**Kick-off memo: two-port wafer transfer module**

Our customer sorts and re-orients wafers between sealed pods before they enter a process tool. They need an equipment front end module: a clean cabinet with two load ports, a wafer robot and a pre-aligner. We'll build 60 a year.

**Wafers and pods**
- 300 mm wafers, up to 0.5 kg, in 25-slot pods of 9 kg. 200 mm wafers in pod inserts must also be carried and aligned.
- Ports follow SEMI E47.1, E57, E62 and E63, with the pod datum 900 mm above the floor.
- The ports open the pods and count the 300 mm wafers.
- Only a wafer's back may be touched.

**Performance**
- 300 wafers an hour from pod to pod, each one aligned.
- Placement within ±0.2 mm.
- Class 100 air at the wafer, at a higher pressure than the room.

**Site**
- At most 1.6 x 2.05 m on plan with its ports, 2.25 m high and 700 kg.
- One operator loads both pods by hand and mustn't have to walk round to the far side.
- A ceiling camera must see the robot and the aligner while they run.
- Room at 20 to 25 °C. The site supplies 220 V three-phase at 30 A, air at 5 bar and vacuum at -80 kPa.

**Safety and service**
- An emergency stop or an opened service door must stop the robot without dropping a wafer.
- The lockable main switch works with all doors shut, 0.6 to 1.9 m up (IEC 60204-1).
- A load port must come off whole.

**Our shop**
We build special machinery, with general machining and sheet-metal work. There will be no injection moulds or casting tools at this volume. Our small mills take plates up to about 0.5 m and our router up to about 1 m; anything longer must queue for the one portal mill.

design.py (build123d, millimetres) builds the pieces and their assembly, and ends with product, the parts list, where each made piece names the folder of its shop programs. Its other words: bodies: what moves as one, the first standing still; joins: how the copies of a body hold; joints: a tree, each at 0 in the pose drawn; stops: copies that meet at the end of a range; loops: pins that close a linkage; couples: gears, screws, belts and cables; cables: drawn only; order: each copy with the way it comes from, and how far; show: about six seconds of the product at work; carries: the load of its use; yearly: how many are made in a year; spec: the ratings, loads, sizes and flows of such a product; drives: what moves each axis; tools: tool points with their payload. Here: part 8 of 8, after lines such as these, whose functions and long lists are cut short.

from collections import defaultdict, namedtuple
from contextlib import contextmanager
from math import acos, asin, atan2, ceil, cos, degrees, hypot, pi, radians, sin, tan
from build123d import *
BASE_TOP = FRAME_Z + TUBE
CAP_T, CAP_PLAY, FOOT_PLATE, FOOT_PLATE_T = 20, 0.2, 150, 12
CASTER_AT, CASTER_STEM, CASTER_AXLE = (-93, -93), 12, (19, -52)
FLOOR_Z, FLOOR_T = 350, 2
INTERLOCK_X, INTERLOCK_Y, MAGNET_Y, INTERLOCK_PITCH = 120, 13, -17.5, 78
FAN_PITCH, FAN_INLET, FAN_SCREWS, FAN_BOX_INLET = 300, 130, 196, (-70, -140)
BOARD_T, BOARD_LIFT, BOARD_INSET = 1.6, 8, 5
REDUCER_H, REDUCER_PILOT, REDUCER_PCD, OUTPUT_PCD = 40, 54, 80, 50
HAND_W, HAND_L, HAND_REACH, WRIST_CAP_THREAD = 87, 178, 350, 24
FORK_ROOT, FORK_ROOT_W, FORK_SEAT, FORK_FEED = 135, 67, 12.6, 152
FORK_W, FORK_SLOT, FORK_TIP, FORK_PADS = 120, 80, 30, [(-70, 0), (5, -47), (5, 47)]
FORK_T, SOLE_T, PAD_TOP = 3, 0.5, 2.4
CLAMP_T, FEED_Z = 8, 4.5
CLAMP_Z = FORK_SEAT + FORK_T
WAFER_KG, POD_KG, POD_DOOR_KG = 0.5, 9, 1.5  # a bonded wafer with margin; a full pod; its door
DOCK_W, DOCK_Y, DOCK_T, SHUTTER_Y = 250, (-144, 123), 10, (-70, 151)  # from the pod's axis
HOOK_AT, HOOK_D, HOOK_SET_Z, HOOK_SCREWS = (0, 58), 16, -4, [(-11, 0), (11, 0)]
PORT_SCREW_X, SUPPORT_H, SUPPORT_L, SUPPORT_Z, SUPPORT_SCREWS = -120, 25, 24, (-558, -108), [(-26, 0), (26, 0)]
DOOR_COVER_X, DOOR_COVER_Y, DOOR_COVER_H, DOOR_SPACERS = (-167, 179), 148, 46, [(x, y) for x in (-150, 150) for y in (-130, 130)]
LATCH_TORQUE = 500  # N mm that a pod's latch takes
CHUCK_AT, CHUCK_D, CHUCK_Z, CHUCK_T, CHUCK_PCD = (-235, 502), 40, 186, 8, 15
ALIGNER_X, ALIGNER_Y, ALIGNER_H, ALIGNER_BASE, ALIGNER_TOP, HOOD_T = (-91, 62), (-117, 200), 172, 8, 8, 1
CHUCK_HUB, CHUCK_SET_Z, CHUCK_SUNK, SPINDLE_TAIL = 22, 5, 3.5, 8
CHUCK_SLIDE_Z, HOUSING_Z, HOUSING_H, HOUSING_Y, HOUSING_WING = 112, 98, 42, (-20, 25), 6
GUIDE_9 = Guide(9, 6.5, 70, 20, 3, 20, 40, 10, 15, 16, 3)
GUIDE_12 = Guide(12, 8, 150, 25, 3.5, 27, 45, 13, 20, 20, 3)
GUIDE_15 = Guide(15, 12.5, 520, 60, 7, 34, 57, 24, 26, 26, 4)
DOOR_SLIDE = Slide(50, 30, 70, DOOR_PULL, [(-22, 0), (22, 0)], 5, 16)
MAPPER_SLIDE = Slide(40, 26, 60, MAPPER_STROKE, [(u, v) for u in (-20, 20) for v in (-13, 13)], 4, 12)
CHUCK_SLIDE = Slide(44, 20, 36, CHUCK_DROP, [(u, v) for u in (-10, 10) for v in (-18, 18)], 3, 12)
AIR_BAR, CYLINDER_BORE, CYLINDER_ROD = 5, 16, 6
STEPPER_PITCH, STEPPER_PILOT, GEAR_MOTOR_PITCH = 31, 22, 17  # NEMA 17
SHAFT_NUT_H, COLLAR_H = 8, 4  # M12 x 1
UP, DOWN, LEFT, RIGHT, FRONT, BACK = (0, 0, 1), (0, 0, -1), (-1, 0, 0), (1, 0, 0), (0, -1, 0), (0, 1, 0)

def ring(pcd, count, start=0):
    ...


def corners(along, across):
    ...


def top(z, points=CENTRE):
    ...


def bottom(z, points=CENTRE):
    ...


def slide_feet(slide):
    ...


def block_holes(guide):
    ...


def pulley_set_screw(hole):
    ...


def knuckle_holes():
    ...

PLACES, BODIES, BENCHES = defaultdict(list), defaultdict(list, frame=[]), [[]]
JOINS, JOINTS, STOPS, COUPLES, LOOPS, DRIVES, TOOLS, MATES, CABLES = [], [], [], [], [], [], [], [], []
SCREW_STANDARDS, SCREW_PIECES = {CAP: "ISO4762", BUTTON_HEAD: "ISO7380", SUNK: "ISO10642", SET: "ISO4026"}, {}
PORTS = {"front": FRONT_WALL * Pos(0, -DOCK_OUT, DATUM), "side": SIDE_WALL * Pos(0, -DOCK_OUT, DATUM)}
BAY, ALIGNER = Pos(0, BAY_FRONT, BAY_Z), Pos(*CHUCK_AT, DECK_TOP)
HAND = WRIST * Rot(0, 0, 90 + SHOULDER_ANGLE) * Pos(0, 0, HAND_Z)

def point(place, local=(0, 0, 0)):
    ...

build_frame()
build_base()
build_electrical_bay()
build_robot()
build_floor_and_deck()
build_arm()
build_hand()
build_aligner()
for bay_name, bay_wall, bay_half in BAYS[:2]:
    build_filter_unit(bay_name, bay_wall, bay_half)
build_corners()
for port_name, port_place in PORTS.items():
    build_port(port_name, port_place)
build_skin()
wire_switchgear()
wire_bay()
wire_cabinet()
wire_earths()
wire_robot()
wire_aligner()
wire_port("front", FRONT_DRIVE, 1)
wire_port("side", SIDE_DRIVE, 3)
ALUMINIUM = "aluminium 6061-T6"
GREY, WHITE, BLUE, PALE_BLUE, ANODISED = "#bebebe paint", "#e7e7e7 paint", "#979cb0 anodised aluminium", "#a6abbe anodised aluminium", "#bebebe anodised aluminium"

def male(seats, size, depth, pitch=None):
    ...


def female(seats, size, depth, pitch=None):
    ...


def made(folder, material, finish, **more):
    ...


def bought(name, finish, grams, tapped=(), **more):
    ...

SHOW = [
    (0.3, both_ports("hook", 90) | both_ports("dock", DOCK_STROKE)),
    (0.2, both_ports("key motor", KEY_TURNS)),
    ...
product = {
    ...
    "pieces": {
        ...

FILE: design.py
        "Shift motor mount": made("shift_motor_mount", ALUMINIUM, ANODISED),
        "Spindle housing": made("spindle_housing", ALUMINIUM, ANODISED),
        "Chuck spindle": made("chuck_spindle", "stainless steel 304", "stainless steel", threads=male(bottom(-SPINDLE_TAIL), 12, SPINDLE_TAIL, 1)),
        "Chuck hub": made("chuck_hub", ALUMINIUM, ANODISED),
        "Chuck": made("chuck", "PEEK", "#e8e6e0 plastic"),
        "Aligner board": made("aligner_board", "FR4", "green plastic"),
        "Door strap": made("door_strap", "stainless steel 304", "stainless steel"),
        "Strap lug": made("strap_lug", "mild steel S235", GREY),
        "Strap boss": made("strap_boss", "mild steel S235", GREY),
        "Switch tray": made("switch_tray", "steel DC01", GREY),
        "Floor ledge": made("floor_ledge", "galvanised steel DX51D", "#bebebe zinc steel"),
        "Switch box": made("switch_box", "mild steel S235", GREY),
        "Line tray": made("line_tray", "mild steel S235", GREY),
        "Plain shell": made("plain_shell", "aluminium 5052-H32", BLUE),
        "Foot nut": {"bought": "ISO4032 M16"},
        "Thin nut M12": bought("all-metal self-locking thin lock nut M12 x 1", "stainless steel", 10, female(top(SHAFT_NUT_H), 12, SHAFT_NUT_H, 1)),
        "Thin nut M10": bought("all-metal self-locking thin lock nut M10 x 1", "stainless steel", 6, female(top(5), 10, 5, 1)),
        "Gland nut": bought("gland lock nut M25 x 1.5", "chrome", 10, female(top(4), 25, 4, 1.5)),
        "Union nut": bought("bulkhead nut M16 x 1", "chrome", 3.5, female(top(4), 16, 4, 1)),
        "Panel nut": bought("panel ring nut M22 x 1", "chrome", 4, female(top(2), 22, 2, 1)),
        "Clinch nut": {"bought": "CLINCH M4", "material": "stainless steel 17-4PH"},  # the hardened type, for stainless sheet
        "Bearing collar": bought("ground spacer 12 x 16 x 4", "stainless steel", 3),
        "Spindle spacer": bought("ground spacer 12 x 16 x 24", "stainless steel", 16),
        "Housing spacer": bought("ground spacer 24 x 28 x 24", "stainless steel", 30),
        "Drive pillar": bought("spacer tube 5.3 x 10 x 34", "aluminium", 5),
        "Bolt sleeve": bought("spacer tube 8.3 x 12 x 28", "stainless steel", 13),
        "Key bush": bought("dry plain bush 8 x 10 x 10", "bronze", 2),
        "Lock nut": bought("slotted lock nut KM4, M20 x 1", "stainless steel", 19, female(top(6), 20, 6, 1)),
        "Dowel 5x14": {"bought": "ISO2338 5x14"},
        "Dowel 5x28": {"bought": "ISO2338 5x28"},
        "Dowel 8x40": bought("hardened dowel pin ISO 8734, 8 x 40", "stainless steel", 16),
        "Tapping screw 3.5x16": {"bought": "TAPPING 3.5x16", "material": "stainless steel 304"},
        "Inner ring 625": {"bought": "BEARING 625"},
        "Outer ring 625": {"bought": "BEARING 625"},
        "Inner ring 6000": {"bought": "BEARING 6000"},
        "Outer ring 6000": {"bought": "BEARING 6000"},
        "Inner ring 6001": {"bought": "BEARING 6001"},
        "Outer ring 6001": {"bought": "BEARING 6001"},
        "Inner ring 6004": {"bought": "BEARING 6004"},
        "Outer ring 6004": {"bought": "BEARING 6004"},
        "Inner ring 6010": {"bought": "BEARING 6010"},
        "Outer ring 6010": {"bought": "BEARING 6010"},
        "Inner ring 6202": {"bought": "BEARING 6202"},
        "Outer ring 6202": {"bought": "BEARING 6202"},
        "Board spacer": bought("hexagon spacer M3 x 8, male-female", "brass", 2, male(top(0), 3, 6) + female(top(BOARD_LIFT), 3, 6)),
        "Door spacer": bought("hexagon spacer M4 x 45, male-female", "aluminium", 5, male(top(0), 4, 6) + female(top(DOOR_COVER_H - HOOD_T), 4, 9)),
        "Floor pillar": bought("hexagon post 13 x 170, M6 stud, M4 hole", "aluminium", 66, male(top(0), 6, 6) + female(top(FLOOR_Z - BASE_TOP), 4, 9)),
        "Rail 9": bought("miniature linear guide, size 9, 70 long", "stainless steel", 25),
        "Guide block 9": bought("miniature linear guide, size 9, 70 long", "stainless steel", 26, female(block_holes(GUIDE_9), 3, 4.5)),
        "Rail 12": bought("miniature linear guide, size 12, 150 long", "stainless steel", 98),
        "Guide block 12": bought("miniature linear guide, size 12, 150 long", "stainless steel", 54, female(block_holes(GUIDE_12), 3, 4.5)),
        "Rail 15": bought("linear guide, size 15, 520 long, sealed, cleanroom grease", "stainless steel", 620),
        "Guide block 15": bought("linear guide, size 15, 520 long, sealed, cleanroom grease", "stainless steel", 150, female(block_holes(GUIDE_15), 4, 6)),
        "Door slide body": bought("guided air cylinder slide, bore 16, stroke 35, with reed switches", "aluminium", 380, female(bottom(0, slide_feet(DOOR_SLIDE)), 4, 8)),
        "Door slide table": bought("guided air cylinder slide, bore 16, stroke 35, with reed switches", "stainless steel", 240, female(top(DOOR_SLIDE.height, DOOR_SLIDE.holes), 5, 8)),
        "Mapper slide body": bought("guided air cylinder slide, bore 12, stroke 80, with reed switches", "aluminium", 330, female(bottom(0, slide_feet(MAPPER_SLIDE)), 4, 8)),
        "Mapper slide table": bought("guided air cylinder slide, bore 12, stroke 80, with reed switches", "stainless steel", 160, female(top(MAPPER_SLIDE.height, MAPPER_SLIDE.holes), 4, 8)),
        "Chuck slide body": bought("guided air cylinder slide, bore 12, stroke 8", "aluminium", 110, female(bottom(0, slide_feet(CHUCK_SLIDE)), 4, 8)),
        "Chuck slide table": bought("guided air cylinder slide, bore 12, stroke 8", "stainless steel", 100, female(top(CHUCK_SLIDE.height, CHUCK_SLIDE.holes), 3, 8)),
        "Dock cylinder": bought("free-mount air cylinder, bore 16, stroke 70, with reed switches", "aluminium", 170),
        "Dock piston": bought("free-mount air cylinder, bore 16, stroke 70, with reed switches", "chrome", 35, male(top(10), 5, 10)),
        "Hook actuator": bought("rotary vane air actuator, size 10, 90 deg", "aluminium", 40, female(top(0, HOOK_SCREWS), 3, 6)),
        "Hook actuator shaft": bought("rotary vane air actuator, size 10, 90 deg", "stainless steel", 8),
        "Arm motor case": bought("AC servo motor 220 V 100 W, 0.32 N m, absolute encoder", "black paint", 455),
        "Arm motor shaft": bought("AC servo motor 220 V 100 W, 0.32 N m, absolute encoder", "stainless steel", 15),
        "Lift motor case": bought("AC servo motor 220 V 200 W, 0.64 N m, brake, absolute encoder", "black paint", 1245),
        "Lift motor shaft": bought("AC servo motor 220 V 200 W, 0.64 N m, brake, absolute encoder", "stainless steel", 55),
        "Port motor case": bought("AC servo motor 220 V 100 W, 0.32 N m, brake, absolute encoder", "black paint", 665),
        "Port motor shaft": bought("AC servo motor 220 V 100 W, 0.32 N m, brake, absolute encoder", "stainless steel", 15),
        "Spin motor case": bought("stepper motor NEMA 17, 24 V 15 W, 0.3 N m, with encoder", "black paint", 280, female(top(0, corners(STEPPER_PITCH, STEPPER_PITCH)), 3, 5)),
        "Spin motor shaft": bought("stepper motor NEMA 17, 24 V 15 W, 0.3 N m, with encoder", "stainless steel", 6),
        "Shift motor case": bought("stepper motor NEMA 17, 24 V 15 W, with lead screw 8 x 2 and nut", "black paint", 280, female(top(0, corners(STEPPER_PITCH, STEPPER_PITCH)), 3, 5)),
        "Shift screw": bought("stepper motor NEMA 17, 24 V 15 W, with lead screw 8 x 2 and nut", "stainless steel", 33),
        "Shift nut": bought("stepper motor NEMA 17, 24 V 15 W, with lead screw 8 x 2 and nut", "brass", 12),
        "Key motor case": bought("DC gear motor 25 across, 24 V 6 W, 300 rpm", "zinc steel", 90, female(top(0, ring(GEAR_MOTOR_PITCH, 2)), 3, 6)),
        "Key motor shaft": bought("DC gear motor 25 across, 24 V 6 W, 300 rpm", "stainless steel", 6),
        "Reducer case": bought("hollow strain wave reducer, size 20, 50:1, cross roller output", "blackened steel", 850),
        "Reducer output": bought("hollow strain wave reducer, size 20, 50:1, cross roller output", "stainless steel", 300, female(top(REDUCER_H, ring(OUTPUT_PCD, 6)), 4, 10)),
        "Reducer input": bought("hollow strain wave reducer, size 20, 50:1, cross roller output", "stainless steel", 230),
        "Lift ball nut": bought("ball screw 16 x 10, 543 long, machined ends", "stainless steel", 220),
        "Port ball nut": bought("ball screw 12 x 5, 500 long, machined ends", "stainless steel", 140),
        "Lift ball screw": bought("ball screw 16 x 10, 543 long, machined ends", "chrome", 790, male(top(-20), 12, 9, 1)),
        "Port ball screw": bought("ball screw 12 x 5, 500 long, machined ends", "chrome", 400, male(top(-SUPPORT_L / 2), 10, 10, 1)),
        "Support housing": bought("bearing support unit, bore 10, pillow type", "blackened steel", 300),
        "Support sleeve": bought("bearing support unit, bore 10, pillow type", "stainless steel", 30),
        "Coupling": bought("disc coupling 8 x 8 with clamp hubs", "aluminium", 20),
        "Pulley 14x5": bought("timing pulley HTD 5M, 14 teeth, bore 5", "aluminium", 14, female(pulley_set_screw(5), 3, 6)),
        "Pulley 14x8": bought("timing pulley HTD 5M, 14 teeth, bore 8", "aluminium", 14, female(pulley_set_screw(8), 3, 6)),
        "Pulley 24x10": bought("timing pulley HTD 5M, 24 teeth, bore 10", "aluminium", 37, female(pulley_set_screw(10), 3, 6)),
        "Pulley 24x14": bought("timing pulley HTD 5M, 24 teeth, bore 14", "aluminium", 36, female(pulley_set_screw(14), 3, 6)),
        "Pulley 28x12": bought("timing pulley HTD 5M, 28 teeth, bore 12", "aluminium", 49, female(pulley_set_screw(12), 3, 6)),
        "Pulley 28x30": bought("timing pulley HTD 5M, 28 teeth, bore 30", "aluminium", 37, female(pulley_set_screw(30), 3, 6)),
        "Arm belt": bought("timing belt HTD 560-5M-9, polyurethane", "black rubber", 18, material="rubber PU"),
        "Motor belt": bought("timing belt HTD 200-5M-9, polyurethane", "black rubber", 7, material="rubber PU"),
        "Lift belt": bought("timing belt HTD 300-5M-9, polyurethane", "black rubber", 10, material="rubber PU"),
        "Key belt": bought("timing belt HTD 160-5M-9, polyurethane", "black rubber", 5, material="rubber PU"),
        "Buffer": bought("urethane stop buffer 20 x 15, M6 stud", "black rubber", 10, male(top(0), 6, 6)),
        "Blower case": bought("backward-curved EC fan 190, 220 V 60 W, with motor", "black plastic", 950, female(bottom(0, corners(FAN_SCREWS, FAN_SCREWS)), 4, 12)),
        "Blower wheel": bought("backward-curved EC fan 190, 220 V 60 W, with motor", "black plastic", 350),
        "Exhaust fan case": bought("axial fan 80 x 25, 24 V 2 W, with motor", "black plastic", 60),
        "Exhaust fan wheel": bought("axial fan 80 x 25, 24 V 2 W, with motor", "black plastic", 25),
        "Left filter": bought("flanged mini-pleat ULPA filter U15, 938 x 392 x 50", "white plastic", 3600),
        "Rear filter": bought("flanged mini-pleat ULPA filter U15, 640 x 392 x 50", "white plastic", 2600),
        "Left filter gasket": bought("endless closed-cell foam cord 4, 2.8 m", "dark grey rubber", 10, material="foam"),
        "Rear filter gasket": bought("endless closed-cell foam cord 4, 2.2 m", "dark grey rubber", 8, material="foam"),
        "Left inlet seal": bought("self-adhesive hollow seal 6 x 7, 2.6 m", "dark grey rubber", 60, material="rubber EPDM"),
        "Rear inlet seal": bought("self-adhesive hollow seal 6 x 7, 2.0 m", "dark grey rubber", 46, material="rubber EPDM"),
        "Levelling foot": bought("levelling foot M16 x 100, pad 60 with fixing lug", "stainless steel", 420, male(top(120), 16, 90)),
        "Caster fork": bought("swivel castor 60, 250 kg, stem M12", "zinc steel", 420, male(top(FOOT_PLATE_T), CASTER_STEM, FOOT_PLATE_T)),
        "Caster wheel": bought("swivel castor 60, 250 kg, stem M12", "white plastic", 90),
        "Hinge leaf": bought("concealed pivot hinge, cast stainless 17-4PH", "stainless steel", 48),
        "Hinge knuckle": bought("concealed pivot hinge, cast stainless 17-4PH", "stainless steel", 60, female(knuckle_holes(), 3, 17)),
        "Lock body": bought("quarter-turn cam lock with detent", "chrome", 90, male(top(2), 22, 3.5, 1)),
        "Lock cam": bought("quarter-turn cam lock with detent", "zinc steel", 60),
        "Strap screw": bought("shoulder screw DIN 923 M6 x 3", "nickel-plated steel", 6, male(top(0), 6, 9)),
        "Left door seal": bought("closed-cell foam seal 6 x 7 and 6 x 9, 4.6 m", "dark grey rubber", 30, material="foam"),
        "Rear door seal": bought("closed-cell foam seal 6 x 7 and 6 x 9, 4.0 m", "dark grey rubber", 26, material="foam"),
        "Right door seal": bought("closed-cell foam seal 6 x 7 and 6 x 9, 3.7 m", "dark grey rubber", 24, material="foam"),
        "Door magnet": bought("coded actuator magnet for a safety switch, on its spacer", "red plastic", 45, female(top(0, ring(INTERLOCK_PITCH, 2)), 4, 10)),
        "Stop guard": bought("guard ring 80 for an emergency stop", "#a8a81e plastic", 45),
        "Stop operator": bought("emergency stop switch 22, mushroom 40, latching", "chrome", 35, male(top(0), 22, 11, 1)),
        "Stop button": bought("emergency stop switch 22, mushroom 40, latching", "#8c1a14 plastic", 12),
        "Stop contacts": bought("clip-on contact block, 2 NC, 24 V", "#8f9aa8 plastic", 30),
        "Pressure controller": bought("differential pressure controller 0 to 25 Pa, 24 V 1 W, 4-20 mA, snap-in", "dark grey plastic", 45),
        "Load button": bought("lit piezo key 24 x 18, 24 V, snap-in", "#c8c8c8 plastic", 12),
        "Door switch": bought("coded magnetic safety sensor, 24 V, on within 10, off beyond 20", "red plastic", 50),
        "Safety controller": bought("safety controller, 24 V 5 W, 8 inputs", "#b3c421 plastic", 520),
        "Earth bar": bought("earth bar, tinned brass", "#a6abbe tinned brass", 38),
        "Earth stud": bought("earth weld stud M5 x 12, steel, with ring lug, lock washers and nut", "zinc steel", 6),
        "Earth screw": bought("earth screw M5 x 10 with ring lug and lock washers", "stainless steel", 5, male(top(0), 5, 7)),
        "Computer": bought("fanless industrial computer, 24 V 45 W", "dark grey paint", 3200),
        "Servo drive": bought("servo amplifier 220 V 1.6 A with safe torque off", "black plastic", 800),
        "Valve manifold": bought("manifold of 10 mm solenoid valves for air and vacuum, with exhaust throttles, 24 V 2 W", "light grey plastic", 260),
        "Vacuum sensor": bought("digital vacuum sensor, 24 V 1 W", "light grey plastic", 45),
        "Dump valve": bought("3/2 air dump valve, spring return, vents without current, 24 V 2 W", "aluminium", 170),
        "Tag reader": bought("carrier tag reader 134 kHz, 24 V 2 W", "#bebebe plastic", 260),
        "Presence sensor": bought("optical pod presence sensor, 24 V", "dark grey plastic", 14),
        "Fibre amplifier": bought("fibre sensor amplifier, 24 V 1 W", "#8a8a8a plastic", 18),
        "Cable saddle": bought("screw-down cable saddle", "black plastic", 1),
        "Line holder": bought("snap-in holder for 9 tubes of 4", "black plastic", 4),
        "Line sensor": bought("contact line image sensor 96 long, 5 V", "black plastic", 30),
        "Edge light": bought("collimated LED line light, 24 V 1 W", "black plastic", 28),
        "Status lamps": bought("status lamp strip, 8 LEDs, 24 V 2 W", "dark grey plastic", 90),
        "Union case": bought("flanged rotary vacuum union M5", "aluminium", 35),
        "Union rotor": bought("flanged rotary vacuum union M5", "stainless steel", 6, male(top(5), 5, 5)),
        "Mapper head": bought("side-view through-beam fibre head", "black plastic", 3),
        "Protrusion sensor": bought("wafer protrusion sensor on its bracket, 24 V", "#bebebe plastic", 20),
        "Seating sensor": bought("pod seating sensor M8, 24 V", "dark grey plastic", 5, male(top(0), 8, DOCK_T)),
        "Info pad sensor": bought("info pad sensor M5, 24 V", "black plastic", 2, male(top(0), 5, DOCK_T)),
        "Key sensor": bought("dual inductive position sensor, 24 V", "black plastic", 6),
        "Home sensor": bought("inductive proximity sensor, 24 V", "black plastic", 8),
        "Suction cup": bought("flat suction cup 30, conductive silicone", "black rubber", 2, material="silicone"),
        "O-ring": {"bought": "ORING 4x1.5", "material": "rubber FKM"},
        "Hose barb": bought("barb fitting M3 for 4 mm tube", "stainless steel", 1, male(top(0), 3, 3)),
        "Mains gland": bought("cable gland M25 x 1.5", "chrome", 60, male(top(0), 25, 10, 1.5)),
        "Mains plug": bought("mains plug NEMA L15-30P, 3-phase 220 V 30 A", "black plastic", 190),
        "Main switch": bought("rotary main switch, 3-pole, 220 V 40 A, with detent, padlockable", "yellow plastic", 210),
        "Main switch handle": bought("rotary main switch, 3-pole, 220 V 40 A, with detent, padlockable", "red plastic", 30),
        "Reset button": bought("lit push button switch 24 x 18, 24 V, snap-in", "blue plastic", 12),
        "Host socket": bought("RJ45 panel socket, snap-in", "black plastic", 10),
        "Bulkhead union": bought("push-in bulkhead union 8 mm, M16 x 1", "chrome", 25, male(top(0), 16, 10, 1)),
        "Port grommet": bought("rubber grommet 30 for a 12 wall", "black rubber", 6, material="rubber EPDM"),
        "Box grommet": bought("rubber grommet 12 for a 1.5 wall", "black rubber", 1, material="rubber EPDM"),

        "Head grommet": bought("rubber grommet 12 for a 4 wall", "black rubber", 1, material="rubber EPDM"),
        "Hood grommet": bought("rubber grommet 16 for a 1 wall", "black rubber", 1, material="rubber EPDM"),
        "Cable entry": bought("slit grommet block for five lines, self-adhesive", "black rubber", 22, material="rubber EPDM"),
        "Filter regulator": bought("air filter regulator G1/4 with gauge, 5 bar", "light grey paint", 260),
        "Light bar": bought("LED cleanroom light bar 434 long, 24 V 8 W", "#e6e6e6 plastic", 380),
        "Mounting rail": bought("top-hat rail 35 x 7.5, 320 long", "zinc steel", 105),
        "Main breaker": bought("clip-on circuit breaker, 3-pole, 220 V 30 A", "light grey plastic", 360),
        "Drive breaker": bought("clip-on circuit breaker, 3-pole, 220 V 10 A", "light grey plastic", 360),
        "Branch breaker": bought("clip-on circuit breaker, 2-pole, 220 V 6 A", "light grey plastic", 240),
        "Contactor": bought("clip-on safety contactor, 3-pole 12 A, coil 24 V", "dark grey plastic", 480),
        "Mains filter": bought("clip-on mains filter, 3-phase 220 V 10 A", "zinc steel", 650),
        "Power supply": bought("clip-on power supply 220 V to 24 V 10 A", "aluminium", 1000),
        "Terminal strip": bought("clip-on terminal blocks, 18 ways, 2.5 mm2, earth ways 6 mm2", "grey plastic", 160),
        "Fuse terminals": bought("clip-on fuse terminal blocks with 0 V return, 15 ways, fuses 24 V 4 A", "black plastic", 190),
        "Wiring duct": bought("slotted wiring duct 40 x 60, 640 long", "grey plastic", 260),
        "Riser trunking": bought("self-adhesive cable trunking 25 x 50 with lid, 1165 long", "light grey plastic", 290),
        "Stop trunking": bought("self-adhesive cable trunking 10 x 10 with lid, 1140 long", "#bebebe plastic", 65),
        **SCREW_PIECES,
    },
    "bodies": BODIES,
    "joins": JOINS,
    "joints": JOINTS,
    "stops": STOPS,
    "couples": COUPLES,
    "loops": LOOPS,
    "drives": DRIVES,
    "tools": TOOLS,
    # Mains: 3 x 220 V, 30 A and earth -> plug -> gland -> padlockable main switch -> main breaker -> drives 10 A, fans 6 A, supply 6 A.
    #   Earth: terminals -> earth bar on the base plate; from these a lead of its own to each door's stud and each port's earth screw.
    #   Motors and fan boxes have an earth core in their cables; frame and fixed covers are bonded by screws on seats left bare.
    #   Drives: filter -> two contactors in series -> five amplifiers of 1.6 A. One cable with power, encoder and brake runs
    #   from each to its motor: side port, front port, lift (these three with brakes), turn, reach.
    #   Fans: terminals -> five EC fans of 60 W, chained in each box; a pair in their cable brings the pressure controller's signal.
    # 24 V, 10 A: supply -> a fuse of 4 A each -> computer, safety controller, interface board, aligner board, light, pressure
    #   controller, and the amplifiers' logic and brakes (in their torque-off lead).
    #   Computer: the host socket, one bus through the amplifiers, one to the interface board, which feeds both port boards
    #   and the exhaust fan, and works the grip valve and its two vacuum sensors through the terminals.
    #   Safety controller: stop button, reset button and three door switches in; contactor coils, dump valve and the amplifiers' torque-off out.
    #   Port board: valves, key motor and its sensor, the cylinders' reed switches, mapper, protrusion, presence, seating
    #   and info pad sensors, tag reader, button, lamps.
    #   Aligner board: spin motor and its encoder, shift motor and its home sensor, valves, line sensor, edge light.
    # Air, 5 bar: union -> regulator -> manifold -> the aligner's valves (chuck lift), and through the dump valve each port's
    #   (dock, hook, door, mapper).
    # Vacuum, -80 kPa: union -> manifold with two sensors -> fork (through the robot's hollow axes), door cups, chuck.
    "cables": CABLES,
    "order": BENCHES[0],
    "show": [{"move": move, "seconds": seconds} for seconds, move in SHOW],
    "carries": [{"on": [f"Dock plate-{k}"], "newtons": 10 * POD_KG} for k in (1, 2)],
    "spec": {
        "size": [1450, 1850, 2010],
        "grams": 600000,
        "mates": MATES,
        "wafer": 300,
        "flows": [
            {"of": "vacuum", "bar": 0.8, "in": point(HAND, (FORK_ROOT - 8, 0, CLAMP_Z + FEED_Z)), "out": point(HAND, (HAND_REACH + FORK_PADS[0][0], 0, FORK_SEAT + 2)), "bore": 0.6},
            {"of": "vacuum", "bar": 0.8, "in": point(ALIGNER, (0, 0, HOUSING_Z - 28)), "out": point(ALIGNER, (0, 0, CHUCK_Z + CHUCK_T - 2)), "bore": 2},
        ],
        "work": [{"drive": f"{name} key motor", "by": "motor", "out": f"{name} key 1", "travel": 90, "newtons": 2 * LATCH_TORQUE, "rated": 100} for name in PORTS],
        "loads": [{"on": "Fork-1", "newtons": 10 * WAFER_KG, "way": DOWN, "at": point(HAND, (HAND_REACH + FORK_PADS[1][0], FORK_PADS[1][1], FORK_SEAT + PAD_TOP))}],
        "volts": 220,
        "watts": 1200,
        "bar": AIR_BAR,
        "range_c": [20, 25],
    },
}
